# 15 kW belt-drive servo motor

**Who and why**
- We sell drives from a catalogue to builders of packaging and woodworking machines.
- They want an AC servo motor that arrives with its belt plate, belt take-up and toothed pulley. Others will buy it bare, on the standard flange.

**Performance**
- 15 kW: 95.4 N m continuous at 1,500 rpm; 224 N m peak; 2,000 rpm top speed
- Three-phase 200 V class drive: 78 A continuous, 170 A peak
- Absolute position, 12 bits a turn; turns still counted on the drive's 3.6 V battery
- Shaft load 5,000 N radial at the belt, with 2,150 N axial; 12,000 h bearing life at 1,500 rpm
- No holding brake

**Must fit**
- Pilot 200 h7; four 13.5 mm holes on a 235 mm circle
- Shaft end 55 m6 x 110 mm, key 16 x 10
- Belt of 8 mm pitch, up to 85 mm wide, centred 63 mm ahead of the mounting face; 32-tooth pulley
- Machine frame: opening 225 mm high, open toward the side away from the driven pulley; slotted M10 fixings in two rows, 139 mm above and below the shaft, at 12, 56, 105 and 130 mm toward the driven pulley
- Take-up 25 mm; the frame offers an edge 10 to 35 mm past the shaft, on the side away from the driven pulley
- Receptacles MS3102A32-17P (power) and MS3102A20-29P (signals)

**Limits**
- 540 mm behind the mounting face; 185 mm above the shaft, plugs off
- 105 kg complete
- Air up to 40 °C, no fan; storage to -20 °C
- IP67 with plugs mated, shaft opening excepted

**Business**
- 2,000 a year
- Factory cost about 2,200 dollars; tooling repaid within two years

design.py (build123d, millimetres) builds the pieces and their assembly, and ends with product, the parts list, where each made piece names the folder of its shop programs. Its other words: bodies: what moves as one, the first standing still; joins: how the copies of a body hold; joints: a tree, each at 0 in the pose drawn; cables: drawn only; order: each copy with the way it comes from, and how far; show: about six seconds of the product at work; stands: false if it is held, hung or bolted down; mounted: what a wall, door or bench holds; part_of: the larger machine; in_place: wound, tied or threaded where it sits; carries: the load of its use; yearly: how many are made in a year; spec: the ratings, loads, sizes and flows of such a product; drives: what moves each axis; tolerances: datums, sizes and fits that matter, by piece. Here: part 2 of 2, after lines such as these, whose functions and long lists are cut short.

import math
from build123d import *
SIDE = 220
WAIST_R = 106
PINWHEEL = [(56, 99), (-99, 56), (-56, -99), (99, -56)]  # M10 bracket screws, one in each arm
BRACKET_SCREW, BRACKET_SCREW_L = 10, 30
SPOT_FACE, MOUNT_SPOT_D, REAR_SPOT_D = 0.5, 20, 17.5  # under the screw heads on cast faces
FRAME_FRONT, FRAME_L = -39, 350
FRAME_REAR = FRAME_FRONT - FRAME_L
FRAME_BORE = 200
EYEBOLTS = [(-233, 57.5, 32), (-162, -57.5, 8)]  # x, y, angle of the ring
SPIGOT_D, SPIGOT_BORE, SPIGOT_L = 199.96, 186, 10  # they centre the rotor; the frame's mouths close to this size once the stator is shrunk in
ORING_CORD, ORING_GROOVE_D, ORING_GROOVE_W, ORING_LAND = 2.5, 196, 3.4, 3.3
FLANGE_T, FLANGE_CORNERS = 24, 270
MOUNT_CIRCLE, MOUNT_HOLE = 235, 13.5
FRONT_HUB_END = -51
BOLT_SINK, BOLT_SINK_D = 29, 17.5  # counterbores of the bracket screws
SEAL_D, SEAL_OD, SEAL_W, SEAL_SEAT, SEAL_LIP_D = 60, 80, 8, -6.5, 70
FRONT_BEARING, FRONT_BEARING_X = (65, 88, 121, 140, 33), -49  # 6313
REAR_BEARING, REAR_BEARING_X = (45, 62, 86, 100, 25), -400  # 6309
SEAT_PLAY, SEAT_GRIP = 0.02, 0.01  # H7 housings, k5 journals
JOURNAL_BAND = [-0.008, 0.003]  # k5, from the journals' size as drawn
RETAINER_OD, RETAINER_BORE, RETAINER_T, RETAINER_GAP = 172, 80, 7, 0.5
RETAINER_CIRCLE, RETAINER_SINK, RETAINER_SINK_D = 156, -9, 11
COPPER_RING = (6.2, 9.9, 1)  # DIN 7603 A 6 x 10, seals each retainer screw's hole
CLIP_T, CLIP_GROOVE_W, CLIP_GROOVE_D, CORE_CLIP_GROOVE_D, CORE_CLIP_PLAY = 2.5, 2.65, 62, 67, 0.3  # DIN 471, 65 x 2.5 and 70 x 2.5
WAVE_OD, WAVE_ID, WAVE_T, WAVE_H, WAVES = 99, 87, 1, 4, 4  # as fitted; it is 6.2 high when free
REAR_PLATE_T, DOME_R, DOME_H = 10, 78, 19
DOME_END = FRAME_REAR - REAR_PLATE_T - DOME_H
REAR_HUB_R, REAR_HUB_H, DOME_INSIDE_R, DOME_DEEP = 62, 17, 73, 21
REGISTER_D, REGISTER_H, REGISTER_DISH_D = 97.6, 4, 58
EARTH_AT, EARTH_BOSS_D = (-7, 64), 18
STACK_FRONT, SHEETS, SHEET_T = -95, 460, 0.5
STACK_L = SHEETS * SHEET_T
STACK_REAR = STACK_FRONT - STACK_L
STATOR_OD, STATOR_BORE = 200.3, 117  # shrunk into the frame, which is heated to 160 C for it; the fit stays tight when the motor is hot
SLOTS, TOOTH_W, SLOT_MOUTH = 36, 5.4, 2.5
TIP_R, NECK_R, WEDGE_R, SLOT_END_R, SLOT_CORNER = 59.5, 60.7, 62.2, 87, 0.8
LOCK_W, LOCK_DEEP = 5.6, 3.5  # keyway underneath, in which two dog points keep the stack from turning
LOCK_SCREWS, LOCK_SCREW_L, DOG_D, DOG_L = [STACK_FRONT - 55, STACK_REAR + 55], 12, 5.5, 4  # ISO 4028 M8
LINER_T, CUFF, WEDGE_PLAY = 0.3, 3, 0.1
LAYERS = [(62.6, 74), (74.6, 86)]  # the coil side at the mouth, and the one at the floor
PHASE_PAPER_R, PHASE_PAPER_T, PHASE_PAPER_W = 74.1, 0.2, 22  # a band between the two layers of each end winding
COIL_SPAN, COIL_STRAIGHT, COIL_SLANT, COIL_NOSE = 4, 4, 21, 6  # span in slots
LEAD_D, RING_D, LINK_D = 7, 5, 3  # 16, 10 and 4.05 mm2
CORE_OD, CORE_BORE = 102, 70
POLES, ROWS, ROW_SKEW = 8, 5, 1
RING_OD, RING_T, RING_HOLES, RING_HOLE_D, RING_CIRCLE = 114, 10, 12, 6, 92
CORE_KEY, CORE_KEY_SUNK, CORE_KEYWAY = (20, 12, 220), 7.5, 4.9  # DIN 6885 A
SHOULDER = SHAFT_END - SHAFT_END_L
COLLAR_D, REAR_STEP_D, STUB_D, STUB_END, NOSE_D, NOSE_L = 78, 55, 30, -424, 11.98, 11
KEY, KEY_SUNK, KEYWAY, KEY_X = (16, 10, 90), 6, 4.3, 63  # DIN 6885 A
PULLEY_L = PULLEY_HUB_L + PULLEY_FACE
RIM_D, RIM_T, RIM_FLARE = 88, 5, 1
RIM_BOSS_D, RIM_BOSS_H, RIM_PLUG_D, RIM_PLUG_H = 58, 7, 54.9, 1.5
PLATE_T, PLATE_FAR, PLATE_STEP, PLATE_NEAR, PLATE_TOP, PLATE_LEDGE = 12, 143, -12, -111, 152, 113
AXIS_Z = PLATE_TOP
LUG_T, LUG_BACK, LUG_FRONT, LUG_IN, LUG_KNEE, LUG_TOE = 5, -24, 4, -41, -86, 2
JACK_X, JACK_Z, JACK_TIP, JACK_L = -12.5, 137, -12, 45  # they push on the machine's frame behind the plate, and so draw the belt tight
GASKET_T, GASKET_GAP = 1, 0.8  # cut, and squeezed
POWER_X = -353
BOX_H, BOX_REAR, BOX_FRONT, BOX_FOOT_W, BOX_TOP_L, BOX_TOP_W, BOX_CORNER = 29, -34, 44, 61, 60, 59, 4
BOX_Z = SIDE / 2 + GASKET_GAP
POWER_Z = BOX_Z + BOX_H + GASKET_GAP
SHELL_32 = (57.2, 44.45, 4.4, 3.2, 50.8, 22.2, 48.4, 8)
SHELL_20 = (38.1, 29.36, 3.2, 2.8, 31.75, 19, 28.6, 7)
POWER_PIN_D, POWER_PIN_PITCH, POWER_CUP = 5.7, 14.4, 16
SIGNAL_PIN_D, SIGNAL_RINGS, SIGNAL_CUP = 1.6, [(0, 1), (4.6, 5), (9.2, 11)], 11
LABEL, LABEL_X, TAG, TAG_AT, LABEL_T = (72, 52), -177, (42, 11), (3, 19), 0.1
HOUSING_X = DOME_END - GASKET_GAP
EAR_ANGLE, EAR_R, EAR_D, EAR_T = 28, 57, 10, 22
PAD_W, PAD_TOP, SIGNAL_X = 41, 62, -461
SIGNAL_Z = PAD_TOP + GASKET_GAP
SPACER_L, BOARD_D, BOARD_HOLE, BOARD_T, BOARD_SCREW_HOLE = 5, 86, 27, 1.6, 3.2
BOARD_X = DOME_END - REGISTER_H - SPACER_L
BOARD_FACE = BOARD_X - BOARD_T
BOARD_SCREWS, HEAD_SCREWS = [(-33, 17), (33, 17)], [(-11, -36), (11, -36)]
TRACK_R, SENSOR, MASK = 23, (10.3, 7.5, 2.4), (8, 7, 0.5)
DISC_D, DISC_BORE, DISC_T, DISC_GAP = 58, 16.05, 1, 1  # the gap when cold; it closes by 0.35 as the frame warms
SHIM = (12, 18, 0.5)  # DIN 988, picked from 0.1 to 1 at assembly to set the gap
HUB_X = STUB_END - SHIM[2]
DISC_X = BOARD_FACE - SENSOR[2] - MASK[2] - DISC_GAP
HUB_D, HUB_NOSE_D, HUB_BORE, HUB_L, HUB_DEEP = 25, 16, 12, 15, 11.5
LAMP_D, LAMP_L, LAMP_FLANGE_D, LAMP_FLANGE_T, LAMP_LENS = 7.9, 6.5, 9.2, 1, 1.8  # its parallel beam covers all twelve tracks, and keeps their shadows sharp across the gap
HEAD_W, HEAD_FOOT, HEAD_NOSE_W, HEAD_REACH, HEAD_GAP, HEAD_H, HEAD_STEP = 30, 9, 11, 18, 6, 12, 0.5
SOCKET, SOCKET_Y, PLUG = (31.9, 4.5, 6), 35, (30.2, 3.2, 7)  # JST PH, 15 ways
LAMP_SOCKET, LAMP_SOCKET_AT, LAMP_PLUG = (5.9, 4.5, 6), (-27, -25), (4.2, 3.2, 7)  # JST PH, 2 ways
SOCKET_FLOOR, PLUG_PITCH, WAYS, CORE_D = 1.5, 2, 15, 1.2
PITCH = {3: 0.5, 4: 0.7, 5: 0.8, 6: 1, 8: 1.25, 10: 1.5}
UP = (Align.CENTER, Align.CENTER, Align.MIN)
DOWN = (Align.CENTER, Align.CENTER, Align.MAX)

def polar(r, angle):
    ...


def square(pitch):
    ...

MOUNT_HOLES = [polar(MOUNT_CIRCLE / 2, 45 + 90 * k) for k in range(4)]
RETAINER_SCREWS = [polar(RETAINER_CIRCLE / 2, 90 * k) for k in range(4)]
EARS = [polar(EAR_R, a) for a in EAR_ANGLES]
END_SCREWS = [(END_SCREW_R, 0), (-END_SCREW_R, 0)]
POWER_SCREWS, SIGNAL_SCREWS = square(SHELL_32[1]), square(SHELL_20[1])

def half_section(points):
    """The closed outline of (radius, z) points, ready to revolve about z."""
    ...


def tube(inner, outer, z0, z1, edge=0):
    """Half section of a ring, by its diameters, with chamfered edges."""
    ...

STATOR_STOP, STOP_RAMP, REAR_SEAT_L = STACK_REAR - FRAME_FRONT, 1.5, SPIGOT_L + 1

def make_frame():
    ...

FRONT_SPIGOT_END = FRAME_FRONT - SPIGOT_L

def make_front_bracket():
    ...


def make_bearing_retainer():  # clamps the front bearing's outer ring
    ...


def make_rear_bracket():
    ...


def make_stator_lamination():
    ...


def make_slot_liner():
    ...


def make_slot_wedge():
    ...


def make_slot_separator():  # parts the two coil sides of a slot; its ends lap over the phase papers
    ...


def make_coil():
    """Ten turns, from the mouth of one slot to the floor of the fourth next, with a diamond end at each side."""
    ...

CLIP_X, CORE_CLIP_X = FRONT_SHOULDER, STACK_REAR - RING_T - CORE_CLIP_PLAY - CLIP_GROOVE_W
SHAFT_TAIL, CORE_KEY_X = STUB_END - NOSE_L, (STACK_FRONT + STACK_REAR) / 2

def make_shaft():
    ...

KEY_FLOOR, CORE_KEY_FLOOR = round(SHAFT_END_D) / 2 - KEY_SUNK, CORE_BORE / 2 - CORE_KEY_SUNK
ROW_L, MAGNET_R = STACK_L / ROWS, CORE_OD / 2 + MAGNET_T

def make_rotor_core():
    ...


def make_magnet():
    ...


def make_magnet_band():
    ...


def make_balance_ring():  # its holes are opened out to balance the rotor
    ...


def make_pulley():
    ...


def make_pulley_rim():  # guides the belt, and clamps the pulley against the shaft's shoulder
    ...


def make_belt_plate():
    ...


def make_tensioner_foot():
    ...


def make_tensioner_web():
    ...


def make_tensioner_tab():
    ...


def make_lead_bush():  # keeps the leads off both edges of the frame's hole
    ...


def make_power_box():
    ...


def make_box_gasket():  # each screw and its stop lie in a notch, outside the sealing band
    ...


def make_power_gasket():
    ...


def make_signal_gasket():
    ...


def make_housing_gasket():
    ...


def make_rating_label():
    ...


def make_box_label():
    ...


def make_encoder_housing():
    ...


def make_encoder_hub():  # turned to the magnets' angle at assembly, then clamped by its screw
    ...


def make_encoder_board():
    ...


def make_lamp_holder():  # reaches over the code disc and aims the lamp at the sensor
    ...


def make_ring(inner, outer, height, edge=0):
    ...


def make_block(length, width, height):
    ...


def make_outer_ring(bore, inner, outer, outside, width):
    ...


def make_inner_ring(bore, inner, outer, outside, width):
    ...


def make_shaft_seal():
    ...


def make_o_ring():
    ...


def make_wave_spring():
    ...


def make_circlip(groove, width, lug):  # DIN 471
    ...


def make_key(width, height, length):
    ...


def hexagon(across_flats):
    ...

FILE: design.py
def make_cap_screw(d, length):  # ISO 4762
    head, key = {3: (5.5, 2.5), 4: (7, 3), 5: (8.5, 4), 6: (10, 5), 8: (13, 6), 10: (16, 8), 12: (18, 10)}[d]
    tip = min(0.12 * d, 0.6)
    with BuildPart() as screw:
        revolve(half_section([(0, -length), (d / 2 - tip, -length), (d / 2, tip - length), (d / 2, 0), (head / 2, 0), (head / 2, 0.9 * d), (head / 2 - 0.09 * d, d), (0, d)]), axis=Axis.Z)
        with BuildSketch(Plane.XY.offset(d)):
            hexagon(key)
        extrude(amount=-0.55 * d, mode=Mode.SUBTRACT)
    return screw.part


def make_pan_screw(d, length):  # ISO 7045
    head, high = {3: (5.6, 2.4), 4: (8, 3.1)}[d]
    tip = 0.12 * d
    with BuildPart() as screw:
        revolve(half_section([(0, -length), (d / 2 - tip, -length), (d / 2, tip - length), (d / 2, 0), (head / 2, 0), (head / 2, 0.45 * high), (0.44 * head, 0.78 * high), (0.3 * head, high), (0, high)]), axis=Axis.Z)
        with BuildSketch(Plane.XY.offset(high)):
            Rectangle(0.55 * head, 0.2 * d)
            Rectangle(0.2 * d, 0.55 * head)
        extrude(amount=-0.6 * high, mode=Mode.SUBTRACT)
    return screw.part


def make_set_screw(length, dog=False):  # M8: ISO 4026, or ISO 4028 with a dog point
    point = [(DOG_D / 2, -length), (DOG_D / 2, DOG_L - length), (4, DOG_L + 0.6 - length)] if dog else [(3.4, -length), (4, 0.6 - length)]
    with BuildPart() as screw:
        revolve(half_section([(0, -length), *point, (4, 0), (0, 0)]), axis=Axis.Z)
        with BuildSketch():
            hexagon(4)
        extrude(amount=-5, mode=Mode.SUBTRACT)
    return screw.part


def make_nut(d, across_flats, height):
    edge = 0.08 * across_flats
    with BuildPart() as nut:
        with BuildSketch():
            hexagon(across_flats)
        extrude(amount=height)
        r = across_flats / 2
        revolve(half_section([(d / 2, 0), (r, 0), (r + 1.2 * edge, edge), (r + 1.2 * edge, height - edge), (r, height), (d / 2, height)]), axis=Axis.Z, mode=Mode.INTERSECT)
    return nut.part


def make_lock_washer(inner, outer, thick):  # DIN 127 B, pressed flat
    with BuildPart() as washer:
        revolve(half_section(tube(inner, outer, 0, thick)), axis=Axis.Z)
        with Locations(Location((outer / 2, 0, thick / 2), (30, 0, 0))):
            Box(outer / 2, 0.6, 4 * thick, mode=Mode.SUBTRACT)
    return washer.part


WASHER_T, EARTH_WASHER_T, EYE_SHANK = 2.5, 1.6, 18


def make_eyebolt():  # JIS B 1168 M10
    outer, inner, collar, middle = 41, 25, 20, 21
    with BuildPart() as bolt:
        revolve(half_section([(0, -EYE_SHANK), (4.2, -EYE_SHANK), (5, 0.8 - EYE_SHANK), (5, 0), (collar / 2, 0), (collar / 2, 3), (3, 7.5), (0, 7.5)]), axis=Axis.Z)
        with Locations(Location((0, 0, middle), (90, 0, 0))):
            Torus((outer + inner) / 4, (outer - inner) / 4)
    return bolt.part


def make_receptacle_shell(flange, pitch, hole, thick, shell, high, barrel, rear):
    bore, insert = shell / 2 - 2.2, barrel / 2 - 2
    with BuildPart() as body:
        with BuildSketch():
            RectangleRounded(flange, flange, (flange - pitch) / 2 - 1)
            with Locations(*square(pitch)):
                Circle(hole / 2, mode=Mode.SUBTRACT)
            Circle(insert, mode=Mode.SUBTRACT)
        extrude(amount=thick)
        top = thick + high
        revolve(half_section([(insert, -rear), (barrel / 2, -rear), (barrel / 2, thick), (shell / 2 - 0.8, thick), (shell / 2 - 0.8, thick + 3), (shell / 2, thick + 4), (shell / 2, top - 0.7), (shell / 2 - 0.7, top),
                              (bore, top), (bore, INSERT_TOP), (insert, INSERT_TOP)]), axis=Axis.Z)
        with Locations((0, bore, INSERT_TOP)):  # the polarising key
            Box(2.2, 3, top - INSERT_TOP - 2, align=UP)
    return body.part


INSERT_TOP = 6
POWER_PINS = square(POWER_PIN_PITCH)  # A, B, C: phases; D: earth
SIGNAL_PINS = [polar(r, 90 + 360 * k / count) for r, count in SIGNAL_RINGS for k in range(count)]


def make_receptacle_insert(shell, pins, pin_d):
    with BuildPart() as insert:
        with BuildSketch(Plane.XY.offset(-shell[7])):
            Circle(shell[6] / 2 - 2)
            with Locations(*pins):
                Circle(pin_d / 2, mode=Mode.SUBTRACT)
        extrude(amount=shell[7] + INSERT_TOP)
    return insert.part


def make_contact(shell, d, cup):
    top, r = shell[3] + shell[5] - 2, d / 2
    with BuildPart() as pin:
        revolve(half_section([(0, -cup), (1.3 * r, -cup), (1.3 * r, -shell[7]), (r, -shell[7]), (r, top), (0, top)]), axis=Axis.Z)
        fillet(pin.edges().group_by(Axis.Z)[-1], 0.8 * r)
    return pin.part


LUG_PALM, LUG_REACH, LUG_TUBE = 2, 24, 7.5


def make_earth_terminal():
    with BuildPart() as lug:
        with BuildSketch():
            Circle(6)
            Rectangle(LUG_REACH - 10, LUG_TUBE - 1, align=(Align.MIN, Align.CENTER))
            Circle(3.2, mode=Mode.SUBTRACT)
        extrude(amount=LUG_PALM)
        with BuildSketch(Plane.YZ.offset(LUG_REACH)):
            with Locations((0, LUG_TUBE / 2 + 0.1)):
                Circle(LUG_TUBE / 2)
        extrude(amount=-13)
    return lug.part


def make_lamp():
    with BuildPart() as lamp:
        with BuildSketch(Plane.XZ):
            with BuildLine():
                r, flange = LAMP_D / 2, LAMP_FLANGE_D / 2
                Polyline((r, LAMP_L - LAMP_LENS), (r, LAMP_FLANGE_T), (flange, LAMP_FLANGE_T), (flange, 0), (0, 0), (0, LAMP_L))
                TangentArc((0, LAMP_L), (r, LAMP_L - LAMP_LENS), tangent=(1, 0))
            make_face()
        revolve(axis=Axis.Z)
        Box(3, 0.5, 4, align=DOWN)
    return lamp.part


def make_socket(size, plug):
    with BuildPart() as socket:
        Box(*size, align=UP)
        with Locations((0, 0, SOCKET_FLOOR)):
            add(make_plug(plug, 0.1), mode=Mode.SUBTRACT)
    return socket.part


def make_plug(size, play=0):
    with BuildPart() as plug:
        Box(size[0] + play, size[1] + play, size[2], align=UP)
        with Locations((0, size[1] / 2, 1)):  # the key
            Box(size[0] / 3 + play, 1.4, size[2] - 1, align=UP)
    return plug.part


# ---------------------------------------------------------------- Places

def at(x, y=0, z=0, turn=0, way=1):
    """Along the shaft at x, and y, z off it; the piece's z looks forward, or back."""
    return Location(Plane((x, y, AXIS_Z + z), (0, way, 0), (way, 0, 0))) * Rot(0, 0, turn)


def upright(x, y, z, turn=0):
    return Location((x, y, AXIS_Z + z), (0, 0, turn))


def flat(origin, x_dir, y_dir, toward):
    """A tensioner plate that starts at origin and is thick along toward, whichever face up."""
    normal, origin = Vector(x_dir).cross(Vector(y_dir)), Vector(origin) + Vector(0, 0, AXIS_Z)
    return Location(Plane(origin if normal.dot(Vector(toward)) > 0 else origin + Vector(toward) * LUG_T, x_dir, normal))


SIDES, LUG_SEAT = (1, -1), PLATE_LEDGE + LUG_T
GASKET_SINK = (GASKET_T - GASKET_GAP) / 2
ORING_AT = ORING_LAND + ORING_GROOVE_W / 2
PULLEY_END = SHOULDER + PULLEY_L
EARTH_X = FRAME_REAR + REAR_HUB_H
BOX_SIDE_LEAN = math.degrees(math.atan((BOX_FOOT_W - BOX_TOP_W) / 2 / BOX_H))
SLOT_ANGLES = [360 * k / SLOTS for k in range(SLOTS)]
MAGNETS = [(STACK_FRONT - (row + 1) * ROW_L, 360 * pole / POLES + (row - ROWS // 2) * ROW_SKEW) for row in range(ROWS) for pole in range(POLES)]


def copies(name, count):
    return [f"{name}-{k + 1}" for k in range(count)]


def put(names, way, travel, **more):
    return {"put": [names] if isinstance(names, str) else names, "from": way, "travel": travel, **more}


FRONT, REAR, ABOVE, NEAR = [1, 0, 0], [-1, 0, 0], [0, 0, 1], [0, -1, 0]
STATOR, CORE = "Stator lamination-1", copies("Rotor core", ROWS)
LINERS, SEPARATORS, WEDGES, COILS = (copies(name, SLOTS) for name in ("Slot liner", "Slot separator", "Slot wedge", "Coil"))
PHASE_PAPERS = copies("Phase paper", 2)
MAGNET_NAMES = copies("Magnet", POLES * ROWS)
POWER_RECEPTACLE = ["Power receptacle-1", "Power insert-1", *copies("Power contact", len(POWER_PINS))]
SIGNAL_RECEPTACLE = ["Encoder receptacle-1", "Encoder insert-1", *copies("Encoder contact", len(SIGNAL_PINS))]
MS32, MS20 = "receptacle MS3102A32-17P, 4 contacts of size 4, 80 A, 900 V", "receptacle MS3102A20-29P, 17 contacts of size 16"
B6313, B6309 = (f"sealed ball bearing {size}, clearance C3, ACM seals and grease for 150 C" for size in ("6313-2RS, 65 x 140 x 33", "6309-2RS, 45 x 100 x 25"))
BLACK = "#202329 paint"


def lead(d, finish, *points):
    return {"d": d, "finish": finish, "through": [["housing", [x, y, AXIS_Z + z], way] for (x, y, z), way in points]}


def laced(d, *stations):
    """Points of a wire that is laced round the rear end turns; a station is x, the height over the coils, and the angle."""
    way = math.copysign(1, stations[-1][2] - stations[0][2])
    return [((x, *polar(LAYERS[1][1] + d / 2 + lift, a)), [0, *polar(1, a + 90 * way)]) for x, lift, a in stations]


def link(d, finish, first, last, x, lift):
    """A sleeved wire from the nose of one coil to that of another."""
    between = [(x, lift, k * 360 / SLOTS) for k in range(first + 2, last - 1)]
    return lead(d, finish, *laced(d, (NOSE_X, 0, first * 360 / SLOTS), *between, (NOSE_X, 0, last * 360 / SLOTS)))


def phase_lead(pin, coil, finish):
    angles = range(coil * 360 // SLOTS, 61, 20) if coil < SLOTS // 4 else range(coil * 360 // SLOTS, 119, -20)
    stations = [(NOSE_X, LINK_D * bool(k), a) for k, a in enumerate(angles)][::-1]
    x, y = POWER_X + POWER_PINS[pin][0], POWER_PINS[pin][1]
    side = math.copysign(1, y)
    in_hole = ((x, y + side * LEAD_D, FRAME_BORE / 2 - LEAD_D), [0, side, -1])
    return lead(LEAD_D, finish, ((x, y, POWER_Z - POWER_CUP), [0, 0, -1]), in_hole, *laced(LEAD_D, *stations))


# Each phase has four paths side by side, one in each quarter, and each path three coils in a row
NOSE_X, QUARTER = STACK_REAR - COIL_STRAIGHT - COIL_SLANT - COIL_NOSE / 4, SLOTS // 4
PHASES = [(0, 0, "red rubber"), (1, 3, "white rubber"), (3, 15, "blue rubber")]  # contact, the coil that it feeds, sleeve
PATH_STARTS = range(0, SLOTS, 3)
WINDING_WIRES = [
    *[phase_lead(*phase) for phase in PHASES],
    *[link(RING_D, finish, k, k + QUARTER, NOSE_X + (n + 1) * RING_D, LINK_D) for n, (_, coil, finish) in enumerate(PHASES) for k in range(coil - QUARTER, coil + 2 * QUARTER, QUARTER)],
    *[link(LINK_D, "yellow rubber", k + a, k + b, NOSE_X + LINK_D * (k % 2 + 1), 0) for k in PATH_STARTS for a, b in ((0, 1), (1, 5))],
    *[link(RING_D, "black rubber", k + 5, k + 8, NOSE_X, 0) for k in PATH_STARTS[:-1]],  # star point
]
PLUG_X = BOARD_FACE - SOCKET_FLOOR - PLUG[2]
HARNESS = [lead(CORE_D, "grey rubber", ((SIGNAL_X + x, y, SIGNAL_Z - SIGNAL_CUP), [0, 0, -1]), ((PLUG_X, PLUG_PITCH * (k - (WAYS - 1) / 2), SOCKET_Y), [1, 0, 0]))
           for k, (x, y) in enumerate(sorted(SIGNAL_PINS[:WAYS], key=lambda pin: pin[1]))]
LAMP_CORES = [lead(CORE_D, finish, ((BOARD_FACE - HEAD_H - 5, y, -TRACK_R), [-1, 0, 0]), ((BOARD_FACE - HEAD_H - 17 - y, LAMP_SOCKET_AT[0] / 2, -TRACK_R - 1), [0, -1, 0]),
                   ((PLUG_X, LAMP_SOCKET_AT[0] - y, LAMP_SOCKET_AT[1]), [1, 0, 0])) for y, finish in ((PLUG_PITCH / 2, "red rubber"), (-PLUG_PITCH / 2, "black rubber"))]


if __name__ == "__main__":
    stator_lamination, core, liner, wedge, coil = make_stator_lamination(), make_rotor_core(), make_slot_liner(), make_slot_wedge(), make_coil()
    magnet, balance_ring, o_ring, eyebolt = make_magnet(), make_balance_ring(), make_o_ring(), make_eyebolt()
    foot, web, tab, jack = make_tensioner_foot(), make_tensioner_web(), make_tensioner_tab(), make_set_screw(JACK_L)
    jack_nut, thin_nut, plate_nut = make_nut(8, 13, 6.8), make_nut(8, 13, 4), make_nut(12, 18, 10.8)
    plate_washer, lock_washer, rim_washer, spacer = make_ring(13, 24, WASHER_T), make_lock_washer(12.2, 21.1, WASHER_T), make_ring(8.4, 16, 1.6), make_ring(3.2, 6, SPACER_L)
    bracket_screw, retainer_screw, plate_screw, rim_screw = make_cap_screw(BRACKET_SCREW, BRACKET_SCREW_L), make_cap_screw(6, 50), make_cap_screw(12, 55), make_cap_screw(8, 30)
    housing_screw, board_screw, holder_screw = make_pan_screw(4, 30), make_cap_screw(3, 12), make_cap_screw(3, 25)
    power_screw, signal_screw, lock_screw = make_pan_screw(4, 40), make_pan_screw(3, 8), make_set_screw(LOCK_SCREW_L, dog=True)
    copper_ring = make_ring(*COPPER_RING)
    separator, phase_paper = make_slot_separator(), make_ring(2 * PHASE_PAPER_R, 2 * (PHASE_PAPER_R + PHASE_PAPER_T), PHASE_PAPER_W)
    power_contact, signal_contact = make_contact(SHELL_32, POWER_PIN_D, POWER_CUP), make_contact(SHELL_20, SIGNAL_PIN_D, SIGNAL_CUP)
    assembly = Compound(children=[
        at(FRAME_FRONT) * make_frame(),  # Frame-1
        at(0) * make_front_bracket(),  # Front bracket-1
        at(FRAME_REAR) * make_rear_bracket(),  # Rear bracket-1
        *[at(FRAME_FRONT - ORING_AT) * o_ring, at(FRAME_REAR + ORING_AT) * o_ring],  # Bracket O-ring
        *[at(-BOLT_SINK, y, z) * bracket_screw for y, z in PINWHEEL],  # Bracket screw, thread lock
        *[at(FRAME_REAR - REAR_PLATE_T + SPOT_FACE, y, z, way=-1) * bracket_screw for y, z in PINWHEEL],  # Bracket screw, thread lock
        at(FRONT_HUB_END - RETAINER_GAP) * make_bearing_retainer(),  # Bearing retainer-1
        *[at(RETAINER_SINK, y, z) * copper_ring for y, z in RETAINER_SCREWS],  # Retainer sealing washer
        *[at(RETAINER_SINK + COPPER_RING[2], y, z) * retainer_screw for y, z in RETAINER_SCREWS],  # Retainer screw, thread lock
        at(FRONT_BEARING_X) * make_outer_ring(*FRONT_BEARING),  # Front bearing outer ring-1
        at(FRONT_BEARING_X) * make_inner_ring(*FRONT_BEARING),  # Front bearing inner ring-1
        at(REAR_BEARING_X) * make_outer_ring(*REAR_BEARING),  # Rear bearing outer ring-1
        at(REAR_BEARING_X) * make_inner_ring(*REAR_BEARING),  # Rear bearing inner ring-1
        at(CLIP_X) * make_circlip(CLIP_GROOVE_D, 6.3, 7.8),  # Circlip-1
        at(CORE_CLIP_X) * make_circlip(CORE_CLIP_GROOVE_D, 6.6, 8.1),  # Core circlip-1
        at(REAR_BEARING_X - WAVE_H) * make_wave_spring(),  # Wave spring washer-1
        at(SEAL_SEAT + SEAL_W, way=-1) * make_shaft_seal(),  # Shaft seal-1
        at(STACK_REAR) * stator_lamination,  # Stator lamination-1
        *[at(STACK_REAR, turn=a) * liner for a in SLOT_ANGLES],  # Slot liner
        *[at(STACK_REAR + STACK_L / 2, turn=a) * coil for a in SLOT_ANGLES],  # Coil
        *[at(STACK_REAR + STACK_L / 2, turn=a) * Location(Plane.YZ.offset(LAYERS[1][0] - LINER_T)) * separator for a in SLOT_ANGLES],  # Slot separator
        *[at(STACK_FRONT + CUFF) * phase_paper, at(STACK_REAR - CUFF, way=-1) * phase_paper],  # Phase paper
        *[at(STACK_REAR, turn=a) * wedge for a in SLOT_ANGLES],  # Slot wedge
        *[upright(x, 0, LOCK_DEEP - STATOR_OD / 2 - LOCK_SCREW_L) * Rot(180, 0, 0) * lock_screw for x in LOCK_SCREWS],  # Stator screw, thread sealant
        at(0) * make_shaft(),  # Shaft-1
        upright(CORE_KEY_X, 0, CORE_KEY_FLOOR) * make_key(*CORE_KEY),  # Core key-1
        *[at(STACK_FRONT - (k + 1) * ROW_L, turn=90) * core for k in range(ROWS)],  # Rotor core
        *[at(x, turn=a) * magnet for x, a in MAGNETS],  # Magnet
        at(STACK_REAR) * make_magnet_band(),  # Magnet band-1
        *[at(STACK_FRONT) * balance_ring, at(STACK_REAR - RING_T) * balance_ring],  # Balance ring
        upright(KEY_X, 0, KEY_FLOOR) * make_key(*KEY),  # Pulley key-1
        at(SHOULDER, turn=90) * make_pulley(),  # Pulley-1
        at(PULLEY_END) * make_pulley_rim(),  # Pulley rim-1
        *[at(PULLEY_END + RIM_T + RIM_BOSS_H, y, z) * rim_washer for y, z in END_SCREWS],  # Rim washer
        *[at(PULLEY_END + RIM_T + RIM_BOSS_H + 1.6, y, z) * rim_screw for y, z in END_SCREWS],  # Rim screw, thread lock
        at(EARTH_X, *EARTH_AT, turn=90) * make_earth_terminal(),  # Earth terminal-1
        at(EARTH_X + LUG_PALM, *EARTH_AT) * make_lock_washer(6.1, 11.8, EARTH_WASHER_T),  # Earth lock washer-1
        at(EARTH_X + LUG_PALM + EARTH_WASHER_T, *EARTH_AT) * make_cap_screw(6, 12),  # Earth screw-1
        upright(POWER_X, 0, SIDE / 2) * make_lead_bush(),  # Lead bush-1
        upright(POWER_X, 0, SIDE / 2 - GASKET_SINK) * make_box_gasket(),  # Box gasket-1
        upright(POWER_X, 0, BOX_Z) * make_power_box(),  # Power box-1
        upright(POWER_X, 0, BOX_Z + BOX_H - GASKET_SINK) * make_power_gasket(),  # Power gasket-1
        upright(POWER_X, 0, POWER_Z, 90) * make_receptacle_shell(*SHELL_32),  # Power receptacle-1
        upright(POWER_X, 0, POWER_Z) * make_receptacle_insert(SHELL_32, POWER_PINS, POWER_PIN_D),  # Power insert-1
        *[upright(POWER_X + x, y, POWER_Z) * power_contact for x, y in POWER_PINS],  # Power contact
        *[upright(POWER_X + x, y, POWER_Z + SHELL_32[3], 45) * power_screw for x, y in POWER_SCREWS],  # Power screw, thread lock
        *[at(DOME_END - REGISTER_H, y, z, way=-1) * spacer for y, z in BOARD_SCREWS + HEAD_SCREWS],  # Board spacer
        at(BOARD_X, way=-1) * make_encoder_board(),  # Encoder board-1
        *[at(BOARD_FACE, y, z, way=-1) * board_screw for y, z in BOARD_SCREWS],  # Board screw, thread lock
        at(BOARD_FACE, 0, -TRACK_R, way=-1) * make_block(*SENSOR),  # Encoder sensor-1
        at(BOARD_FACE - SENSOR[2], 0, -TRACK_R, way=-1) * make_block(*MASK),  # Encoder mask-1
        at(BOARD_FACE, 0, SOCKET_Y, way=-1) * make_socket(SOCKET, PLUG),  # Harness socket-1
        at(BOARD_FACE - SOCKET_FLOOR, 0, SOCKET_Y, way=-1) * make_plug(PLUG),  # Harness plug-1
        at(BOARD_FACE, *LAMP_SOCKET_AT, way=-1) * make_socket(LAMP_SOCKET, LAMP_PLUG),  # Lamp socket-1
        at(BOARD_FACE - SOCKET_FLOOR, *LAMP_SOCKET_AT, way=-1) * make_plug(LAMP_PLUG),  # Lamp plug-1
        at(STUB_END, way=-1) * make_ring(*SHIM),  # Hub shim-1
        at(HUB_X, way=-1) * make_encoder_hub(),  # Encoder hub-1
        at(DISC_X, way=-1) * make_ring(DISC_BORE, DISC_D, DISC_T),  # Encoder disc-1
        at(HUB_X - HUB_L, way=-1) * make_cap_screw(5, 12),  # Hub screw, thread lock-1
        at(BOARD_FACE, way=-1) * make_lamp_holder(),  # Lamp holder-1
        at(BOARD_FACE - HEAD_H - LAMP_FLANGE_T, 0, -TRACK_R) * make_lamp(),  # Encoder lamp-1
        *[at(BOARD_FACE - HEAD_H, y, z, way=-1) * holder_screw for y, z in HEAD_SCREWS],  # Holder screw, thread lock
        at(HOUSING_X - GASKET_SINK) * make_housing_gasket(),  # Housing gasket-1
        at(HOUSING_X) * make_encoder_housing(),  # Encoder housing-1
        *[at(HOUSING_X - EAR_T, y, z, way=-1) * housing_screw for y, z in EARS],  # Housing screw, thread lock
        upright(SIGNAL_X, 0, PAD_TOP - GASKET_SINK) * make_signal_gasket(),  # Signal gasket-1
        upright(SIGNAL_X, 0, SIGNAL_Z, 90) * make_receptacle_shell(*SHELL_20),  # Encoder receptacle-1
        upright(SIGNAL_X, 0, SIGNAL_Z) * make_receptacle_insert(SHELL_20, SIGNAL_PINS, SIGNAL_PIN_D),  # Encoder insert-1
        *[upright(SIGNAL_X + x, y, SIGNAL_Z) * signal_contact for x, y in SIGNAL_PINS],  # Encoder contact
        *[upright(SIGNAL_X + x, y, SIGNAL_Z + SHELL_20[3], 45) * signal_screw for x, y in SIGNAL_SCREWS],  # Signal screw, thread sealant
        *[upright(x, y, SIDE / 2, turn) * eyebolt for x, y, turn in EYEBOLTS],  # Eyebolt
        upright(LABEL_X, 0, SIDE / 2) * make_rating_label(),  # Rating label-1
        upright(POWER_X, -BOX_FOOT_W / 2, BOX_Z) * Rot(90 - BOX_SIDE_LEAN, 0, 0) * Pos(*TAG_AT) * make_box_label(),  # Box label-1
        at(0) * make_belt_plate(),  # Belt plate-1
        *[at(SPOT_FACE - FLANGE_T, y, z, way=-1) * plate_screw for y, z in MOUNT_HOLES],  # Plate screw
        *[at(PLATE_T, y, z) * plate_washer for y, z in MOUNT_HOLES],  # Plate washer
        *[at(PLATE_T + WASHER_T, y, z) * lock_washer for y, z in MOUNT_HOLES],  # Plate lock washer
        *[at(PLATE_T + 2 * WASHER_T, y, z) * plate_nut for y, z in MOUNT_HOLES],  # Plate nut
        *[flat((LUG_BACK, PLATE_NEAR, s * PLATE_LEDGE), (1, 0, 0), (0, 1, 0), (0, 0, s)) * foot for s in SIDES],  # Tensioner foot
        *[flat((LUG_FRONT, PLATE_NEAR, s * LUG_SEAT), (0, 1, 0), (0, 0, s), (-1, 0, 0)) * web for s in SIDES],  # Tensioner web
        *[flat((LUG_BACK, LUG_IN, s * LUG_SEAT), (1, 0, 0), (0, 0, s), (0, -1, 0)) * tab for s in SIDES],  # Tensioner tab
        *[upright(JACK_X, JACK_TIP - JACK_L, s * JACK_Z) * Rot(90, 0, 0) * jack for s in SIDES],  # Jack screw
        *[upright(JACK_X, LUG_IN - LUG_T, s * JACK_Z) * Rot(90, 0, 0) * jack_nut for s in SIDES],  # Jack nut
        *[upright(JACK_X, LUG_IN, s * JACK_Z) * Rot(-90, 0, 0) * thin_nut for s in SIDES],  # Jack lock nut
    ])


def made(folder, material, finish):
    return {"folder": folder, "material": material, "finish": finish}


def bought(name, material, finish, grams, **more):
    return {"bought": name, "material": material, "finish": finish, "grams": grams, **more}


def standard(name, finish="blackened steel"):
    return {"bought": name, "finish": finish}


def fit(face, d, size, *places):
    """The band of a piece's diameter d at places along its axis; face is a point where the piece seats."""
    return {"general": "ISO 2768-mK", "datums": [list(face), [0, d / 2, places[0]]], "features": [{"at": [0, 0, z], "d": d, "size": size} for z in places]}


product = {
    "name": "AC servo motor 15 kW with belt plate and pulley",
    "yearly": 2000,
    "pieces": {
        "Frame": made("frame", "aluminium 6063-T6", BLACK),
        "Front bracket": made("front_bracket", "cast iron", BLACK),
        "Rear bracket": made("rear_bracket", "cast iron", BLACK),
        "Bearing retainer": made("bearing_retainer", "mild steel S235", "blackened steel"),
        "Stator lamination": made("stator_lamination", "electrical steel M400-50A", "steel"),
        "Slot wedge": made("slot_wedge", "GPO-3 laminate", "#8a6b3a plastic"),  # glass laminate, class F
        "Slot separator": made("slot_separator", "aramid paper", "#f0ead6 plastic"),
        "Shaft": made("shaft", "steel C45", "bright steel"),
        "Rotor core": made("rotor_core", "structural steel S355", "steel"),
        "Balance ring": made("balance_ring", "stainless steel 303", "stainless steel"),
        "Pulley": made("pulley", "steel C45", "bright steel"),
        "Pulley rim": made("pulley_rim", "steel C45", "bright steel"),
        "Power box": made("power_box", "aluminium A380", BLACK),
        "Encoder housing": made("encoder_housing", "aluminium A380", BLACK),
        "Encoder hub": made("encoder_hub", "stainless steel 303", "stainless steel"),
        "Encoder board": made("encoder_board", "FR4", "green"),
        "Lamp holder": made("lamp_holder", "aluminium 6061-T6", "black anodised aluminium"),
        "Lead bush": made("lead_bush", "phenolic laminate", "#8a6b3a plastic"),
        "Box gasket": made("box_gasket", "rubber NBR", "black rubber"),
        "Power gasket": made("power_gasket", "rubber NBR", "black rubber"),
        "Signal gasket": made("signal_gasket", "rubber NBR", "black rubber"),
        "Housing gasket": made("housing_gasket", "rubber NBR", "black rubber"),
        "Rating label": made("rating_label", "PET", "white plastic"),
        "Box label": made("box_label", "PET", "#c4c8c8 plastic"),
        "Belt plate": made("belt_plate", "mild steel S235", BLACK),
        "Tensioner foot": made("tensioner_foot", "mild steel S235", BLACK),
        "Tensioner web": made("tensioner_web", "mild steel S235", BLACK),
        "Tensioner tab": made("tensioner_tab", "mild steel S235", BLACK),
        "Coil": bought("enamelled copper winding wire, class F, 10 turns of 4.05 mm2 in strands", "copper", "copper", 250),

        "Slot liner": bought("aramid insulating paper 0.3 mm, class F", "aramid paper", "#f0ead6 plastic", 4, flexible=True),
        "Phase paper": bought("aramid insulating paper tape 22 x 0.2 mm, class F", "aramid paper", "#f0ead6 plastic", 2),
        "Magnet": bought("neodymium arc magnet N38SH, coated, 36 x 46 x 6", "neodymium", "nickel", 68),
        "Magnet band": bought("glass banding tape in epoxy, 0.5 mm", "glass fibre", "#b9b26a plastic", 80),
        "Front bearing outer ring": bought(B6313, "bearing steel", "bright steel", 1500),
        "Front bearing inner ring": bought(B6313, "bearing steel", "bright steel", 600),
        "Rear bearing outer ring": bought(B6309, "bearing steel", "bright steel", 600),
        "Rear bearing inner ring": bought(B6309, "bearing steel", "bright steel", 240),
        "Circlip": bought("shaft circlip DIN 471 65 x 2.5, groove 62 x 2.65", "spring steel", "blackened spring steel", 18),
        "Core circlip": bought("shaft circlip DIN 471 70 x 2.5, groove 67 x 2.65", "spring steel", "blackened spring steel", 22),
        "Wave spring washer": bought("wave spring washer for bearing 6309, 99 x 87 x 1, 4 waves, free height 6.2, 400 N at 4", "spring steel", "bright steel", 14),
        "Retainer sealing washer": bought("flat sealing ring DIN 7603 6 x 10 x 1, copper, for M6", "copper", "copper", 0.4),
        "Shaft seal": bought("rotary shaft seal 60 x 80 x 8, type A, fkm", "rubber FKM", "black rubber", 38.7),  # its lip and the room behind it are packed with the bearings' grease
        "Bracket O-ring": standard("ORING 196x2.5", "black rubber"),
        "Core key": bought("parallel key DIN6885 A 20 x 12 x 220, steel C45", "steel C45", "bright steel", 405),
        "Pulley key": bought("parallel key DIN6885 A 16 x 10 x 90, steel C45", "steel C45", "bright steel", 108),
        "Power receptacle": bought(MS32, "aluminium", "#62675a paint", 75),
        "Power insert": bought(MS32, "phenolic", "black plastic", 35),
        "Power contact": bought(MS32, "copper alloy, silver-plated", "silver", 10),
        "Encoder receptacle": bought(MS20, "aluminium", "#62675a paint", 28),
        "Encoder insert": bought(MS20, "phenolic", "black plastic", 9),
        "Encoder contact": bought(MS20, "copper alloy, silver-plated", "silver", 0.6),
        "Earth terminal": bought("bare ring terminal 16 mm2, M6", "copper, tinned", "tin", 4.9),
        "Hub shim": bought("shim ring 12 x 18 x 0.5, steel, DIN 988", "steel", "bright steel", 0.6),
        "Encoder disc": bought("glass code disc for an optical encoder, 58 x 16 x 1, 12 bit absolute", "glass", "clear", 6),
        "Encoder sensor": bought("optical encoder sensor array with comparators, 12 tracks, 5 V, SO-16 wide", "epoxy", "black plastic", 0.5),
        "Encoder mask": bought("glass scanning mask 8 x 7 x 0.5", "glass", "clear", 0.1),
        "Encoder lamp": bought("infrared point-source LED with collimating lens for optical encoders, beam 7.5 across, within 1.2 degrees, 850 nm, 1.5 V 50 mA, to 125 C", "glass", "clear", 0.7),
        "Harness socket": bought("board socket JST B15B-PH-K, 15 ways, 2 A", "PA66", "white plastic", 0.8),
        "Harness plug": bought("keyed plug JST PHR-15, 2 A", "PA66", "white plastic", 0.6),
        "Lamp socket": bought("board socket JST B2B-PH-K, 2 ways, 2 A", "PA66", "white plastic", 0.1),
        "Lamp plug": bought("keyed plug JST PHR-2, 2 A", "PA66", "white plastic", 0.1),
        "Board spacer": bought("aluminium round spacer M3 x 5, plain, outside 6", "aluminium", "aluminium", 0.3),
        "Eyebolt": bought("eye bolt JIS B 1168 M10, 150 kg", "forged steel", "#33363a paint", 60, threads=[{"male": True, "d": 10, "pitch": 1.5, "from": [0, 0, -EYE_SHANK], "to": [0, 0, 0]}]),
        "Bracket screw, thread lock": standard(f"ISO4762 M{BRACKET_SCREW}x{BRACKET_SCREW_L}"),
        "Retainer screw, thread lock": standard("ISO4762 M6x50"),
        "Stator screw, thread sealant": bought("set screw with dog point ISO 4028, M8 x 12, 45H", "alloy steel", "blackened steel", 3,
                                               threads=[{"male": True, "d": 8, "pitch": PITCH[8], "from": [0, 0, DOG_L - LOCK_SCREW_L], "to": [0, 0, 0]}]),
        "Rim screw, thread lock": standard("ISO4762 M8x30", "zinc steel"),
        "Rim washer": standard("ISO7089 M8", "zinc steel"),
        "Earth lock washer": bought("spring lock washer M6, DIN 127 B, 6.1 x 11.8 x 1.6", "zinc steel", "zinc steel", 0.9),
        "Earth screw": standard("ISO4762 M6x12", "zinc steel"),
        "Power screw, thread lock": standard("ISO7045 M4x40"),
        "Signal screw, thread sealant": standard("ISO7045 M3x8"),
        "Housing screw, thread lock": standard("ISO7045 M4x30"),
        "Board screw, thread lock": standard("ISO4762 M3x12", "zinc steel"),
        "Holder screw, thread lock": standard("ISO4762 M3x25", "zinc steel"),
        "Hub screw, thread lock": standard("ISO4762 M5x12"),
        "Plate screw": standard("ISO4762 M12x55"),
        "Plate washer": standard("ISO7089 M12", "zinc steel"),
        "Plate lock washer": bought("spring lock washer M12, DIN 127 B, 12.2 x 21.1 x 2.5", "zinc steel", "zinc steel", 4),
        "Plate nut": standard("ISO4032 M12", "zinc steel"),
        "Jack screw": standard(f"ISO4026 M8x{JACK_L}", "zinc steel"),
        "Jack nut": standard("ISO4032 M8"),
        "Jack lock nut": standard("ISO4035 M8"),
    },
    # The jack screws are set once and locked by their nuts, so they count as part of the housing
    "bodies": {
        "housing": ["Frame-1"],
        "rotor": ["Shaft-1", "Core key-1", *CORE, *MAGNET_NAMES, "Magnet band-1", *copies("Balance ring", 2), "Front bearing inner ring-1", "Rear bearing inner ring-1", "Circlip-1", "Core circlip-1",
                  "Pulley key-1", "Pulley-1", "Pulley rim-1", *copies("Rim washer", 2), *copies("Rim screw, thread lock", 2), "Hub shim-1", "Encoder hub-1", "Encoder disc-1", "Hub screw, thread lock-1"],
    },
    "joins": [
        [STATOR, "Frame-1", "press"],  # shrunk in
        *[[name, STATOR, "glue"] for name in LINERS],
        *[[wedge, liner, "glue"] for wedge, liner in zip(WEDGES, LINERS)],
        *[[SEPARATORS[k], COILS[k - COIL_SPAN // 2], "glue"] for k in range(SLOTS)],
        *[[name, COILS[0], "glue"] for name in PHASE_PAPERS],
        *[[COILS[k], LINERS[k - COIL_SPAN // 2], "glue"] for k in range(SLOTS)],
        *[[name, "Shaft-1", "press"] for name in (*CORE, *copies("Balance ring", 2), "Front bearing inner ring-1", "Rear bearing inner ring-1")],  # fitted warm
        *[[name, CORE[k // POLES], "glue"] for k, name in enumerate(MAGNET_NAMES)],
        ["Magnet band-1", "Magnet-1", "glue"],  # it cures onto all forty
        *[[clip, "Shaft-1", "snap"] for clip in ("Circlip-1", "Core circlip-1")],  # opened with pliers, and let into their grooves
        ["Shaft seal-1", "Front bracket-1", "press"], ["Lead bush-1", "Frame-1", "glue"],
        ["Encoder disc-1", "Encoder hub-1", "glue"], ["Encoder mask-1", "Encoder sensor-1", "glue"], ["Encoder lamp-1", "Lamp holder-1", "glue"],
        *[[name, "Encoder board-1", "solder"] for name in ("Encoder sensor-1", "Harness socket-1", "Lamp socket-1")],
        ["Harness plug-1", "Harness socket-1", "press"], ["Lamp plug-1", "Lamp socket-1", "press"],  # held by their contacts and a friction lock, and pulled by hand
        ["Rating label-1", "Frame-1", "glue"], ["Box label-1", "Power box-1", "glue"],
        *[[f"Tensioner {a}-{k}", b if b[0] == "B" else f"Tensioner {b}-{k}", "weld"] for k in (1, 2) for a, b in (("foot", "Belt plate-1"), ("web", "foot"), ("tab", "web"), ("tab", "foot"))],  # MAG fillets
    ],
    "joints": [{"name": "shaft", "type": "hinge", "on": "housing", "moves": "rotor", "at": [0, 0, AXIS_Z], "axis": [1, 0, 0]}],
    "drives": [{"joint": "shaft", "by": ["Coil-1", "Magnet-1"], "rated": 95.4, "peak": 224, "speed": 12000, "brake": False}],
    # Power: three phases, 200 V, 70 A at rated torque (170 A peak), from the drive's inverter in its cabinet, through contacts A, B and C and leads of 16 mm2 to the winding; D is earth.
    # Encoder: 5 V, 0.25 A, and a 3.6 V battery from the drive, through the 17-pin receptacle and the harness to the board; its lamp hangs on two cores.
    # The harness has 15 cores: 5 V and 0 V, the pairs A, B and Z, the serial pair S, battery and its 0 V, the request SEN, reset and shield. On SEN the board sends turn count and 12-bit position over S.
    # Fuses, overload protection, the stop circuit and the braking resistors are the drive's. There is no brake and no fan.
    # With the belt fitted, the drive's torque limit is set to 160 N m, which keeps the shaft load within 5,000 N.
    # The leads are cut 40 longer than drawn, so that each receptacle lifts off for soldering; the slack lies in its housing
    "cables": [
        *WINDING_WIRES, *HARNESS, *LAMP_CORES,
        lead(LEAD_D, "green rubber", ((POWER_X + POWER_PINS[2][0], POWER_PINS[2][1], POWER_Z - POWER_CUP), [0, 0, -1]), ((EARTH_X + LUG_TUBE / 2, EARTH_AT[0], EARTH_AT[1] + LUG_REACH), [0, 0, -1])),
    ],
    "order": [
        {"put": ["Frame-1"]},
        {"group": "stator", "steps": [
            {"put": [STATOR]}, put(LINERS, FRONT, 240),
            # Each separator goes edgewise through the slot's mouth, onto the coil side at the floor; the phase papers are led in between the layers as the coils are laid
            *[step for k in range(SLOTS) for step in ({"put": [COILS[k]], "in_place": "wound"}, {"put": [SEPARATORS[(k + COIL_SPAN // 2) % SLOTS]], "in_place": "threaded"})],
            *[{"put": [name], "in_place": "threaded"} for name in PHASE_PAPERS], put(WEDGES, FRONT, 280)]},
        put("@stator", FRONT, 340), put(copies("Stator screw, thread sealant", 2), [0, 0, -1], 20),
        {"group": "rotor", "steps": [
            {"put": ["Shaft-1"]}, put("Balance ring-1", REAR, 360), put("Core key-1", ABOVE, 20), *[put(name, REAR, 350) for name in CORE],
            *[put(MAGNET_NAMES[k:k + POLES], REAR, 350) for k in range(0, POLES * ROWS, POLES)], put("Balance ring-2", REAR, 120), put("Core circlip-1", REAR, 110), {"put": ["Magnet band-1"], "in_place": "wound"},
            put(["Rear bearing outer ring-1", "Rear bearing inner ring-1"], REAR, 70), put("Bearing retainer-1", FRONT, 190),
            put(["Front bearing outer ring-1", "Front bearing inner ring-1"], FRONT, 180), put("Circlip-1", FRONT, 140),
            {"group": "front", "steps": [{"put": ["Front bracket-1"]}, put("Bracket O-ring-1", REAR, 20)]}, put("@front", FRONT, 180),
            put(copies("Retainer sealing washer", 4), FRONT, 20), put(copies("Retainer screw, thread lock", 4), FRONT, 70), put("Shaft seal-1", FRONT, 130)]},
        put("@rotor", FRONT, 410), put(copies("Bracket screw, thread lock", 4), FRONT, 70),
        {"group": "rear", "steps": [{"put": ["Rear bracket-1"]}, put("Bracket O-ring-2", FRONT, 20), put("Earth terminal-1", FRONT, 10), put("Earth lock washer-1", FRONT, 10), put("Earth screw-1", FRONT, 20), put("Wave spring washer-1", FRONT, 40)]},
        put("@rear", REAR, 80), put(copies("Bracket screw, thread lock", 8)[4:], REAR, 40),
        put("Lead bush-1", ABOVE, 20), put("Box gasket-1", ABOVE, 10), put("Power box-1", ABOVE, 10), put("Power gasket-1", ABOVE, 10), put(POWER_RECEPTACLE, ABOVE, 30), put(copies("Power screw, thread lock", 4), ABOVE, 50),
        put(copies("Board spacer", 4), REAR, 20),
        {"group": "board", "steps": [{"put": ["Encoder board-1"]}, put(["Encoder sensor-1", "Harness socket-1", "Lamp socket-1"], REAR, 10), put("Encoder mask-1", REAR, 10)]},
        put("@board", REAR, 30), put(copies("Board screw, thread lock", 2), REAR, 20),
        put("Hub shim-1", REAR, 20), {"group": "disc", "steps": [{"put": ["Encoder hub-1"]}, put("Encoder disc-1", REAR, 10)]}, put("@disc", REAR, 30), put("Hub screw, thread lock-1", REAR, 20),
        {"group": "lamp", "steps": [{"put": ["Lamp holder-1"]}, put("Encoder lamp-1", REAR, 10)]}, put("@lamp", REAR, 30), put(copies("Holder screw, thread lock", 2), REAR, 30),
        put(["Harness plug-1", "Lamp plug-1"], REAR, 20), put("Housing gasket-1", REAR, 40), put("Encoder housing-1", REAR, 50), put(copies("Housing screw, thread lock", 4), REAR, 70),
        put("Signal gasket-1", ABOVE, 10), put(SIGNAL_RECEPTACLE, ABOVE, 20), put(copies("Signal screw, thread sealant", 4), ABOVE, 30),
        put(copies("Eyebolt", 2), ABOVE, 30), put("Rating label-1", ABOVE, 10), put("Box label-1", NEAR, 10),
        {"group": "plate", "steps": [
            {"put": ["Belt plate-1"]}, *[put(f"Tensioner {name}-{k + 1}", [0, 0, s], 50) for k, s in enumerate(SIDES) for name in ("foot", "web", "tab")],
            put(copies("Jack screw", 2), NEAR, 110), put(copies("Jack nut", 2), NEAR, 70), put(copies("Jack lock nut", 2), [0, 1, 0], 40)]},
        put("@plate", FRONT, 150), put(copies("Plate screw", 4), REAR, 60), put(copies("Plate washer", 4), FRONT, 30), put(copies("Plate lock washer", 4), FRONT, 30), put(copies("Plate nut", 4), FRONT, 30),
        put("Pulley key-1", ABOVE, 20), put("Pulley-1", FRONT, 120), put("Pulley rim-1", FRONT, 10), put(copies("Rim washer", 2), FRONT, 10), put(copies("Rim screw, thread lock", 2), FRONT, 30),
    ],
    "show": [{"move": {"shaft": 90}, "seconds": 1}, {"move": {"shaft": -90}, "seconds": 1}, {"move": {"shaft": 1080}, "seconds": 3, "steady": True}, {"move": {"shaft": 1170}, "seconds": 1}],
    "carries": [{"on": ["Pulley-1"], "newtons": 5000, "way": [0, 1, 0]}],
    "tolerances": {
        **{name: {"general": "ISO 2768-mK", "datums": [[CORE_OD / 2 - 11, 10, 0], [0, 0, high / 2]], "features": [{"at": [0, 0, high / 2], "d": CORE_BORE, "size": "H7"}]}
           for name, high in (("Rotor core", ROW_L), ("Balance ring", RING_T))},
        "Shaft": {"general": "ISO 2768-mK", "datums": [[(FRONT_BEARING[0] + COLLAR_D) / 4, 0, FRONT_BEARING_X], [(FRONT_BEARING[0] + SEAT_GRIP) / 2, 0, FRONT_BEARING_X + FRONT_BEARING[4] / 2]],
                  "features": [{"at": [0, 0, x + size[4] / 2], "d": size[0] + SEAT_GRIP, "size": JOURNAL_BAND} for size, x in ((FRONT_BEARING, FRONT_BEARING_X), (REAR_BEARING, REAR_BEARING_X))]},
        "Frame": fit((0, WAIST_R, 0), FRAME_BORE, "H7", -FRAME_L / 4, REAR_SEAT_L / 2 - FRAME_L),
        "Stator lamination": fit((0, (SLOT_END_R + STATOR_OD / 2) / 2, 0), STATOR_OD, "h6", STACK_L / 2),
        "Front bracket": fit((0, WAIST_R, FRAME_FRONT), SPIGOT_D, "js6", FRAME_FRONT - ORING_LAND / 2, FRONT_SPIGOT_END + ORING_LAND / 2),
        "Rear bracket": fit((0, WAIST_R, 0), SPIGOT_D, "js6", ORING_LAND / 2, SPIGOT_L - ORING_LAND / 2),
    },
    "stands": False,
    "mounted": ["Belt plate-1"],
    "part_of": "belt-driven machine",
    "spec": {
        "grams": 92500,  # 86 kg of motor, and an estimate of 6.5 kg for plate, tensioners and pulley
        # IP67 holds with both plugs mated
        "volts": 200, "watts": 15000, "ip": 67, "rpm": 2000, "mates": [["Front bracket-1", f"PCD {MOUNT_CIRCLE}"]],
        "loads": [{"on": "Pulley-1", "newtons": 5000, "way": [0, 1, 0], "at": [KEY_X, 0, AXIS_Z]}, {"on": "Pulley-1", "newtons": 2150, "way": [-1, 0, 0]}, {"joint": "shaft", "newton_metres": 224}],
    },
}
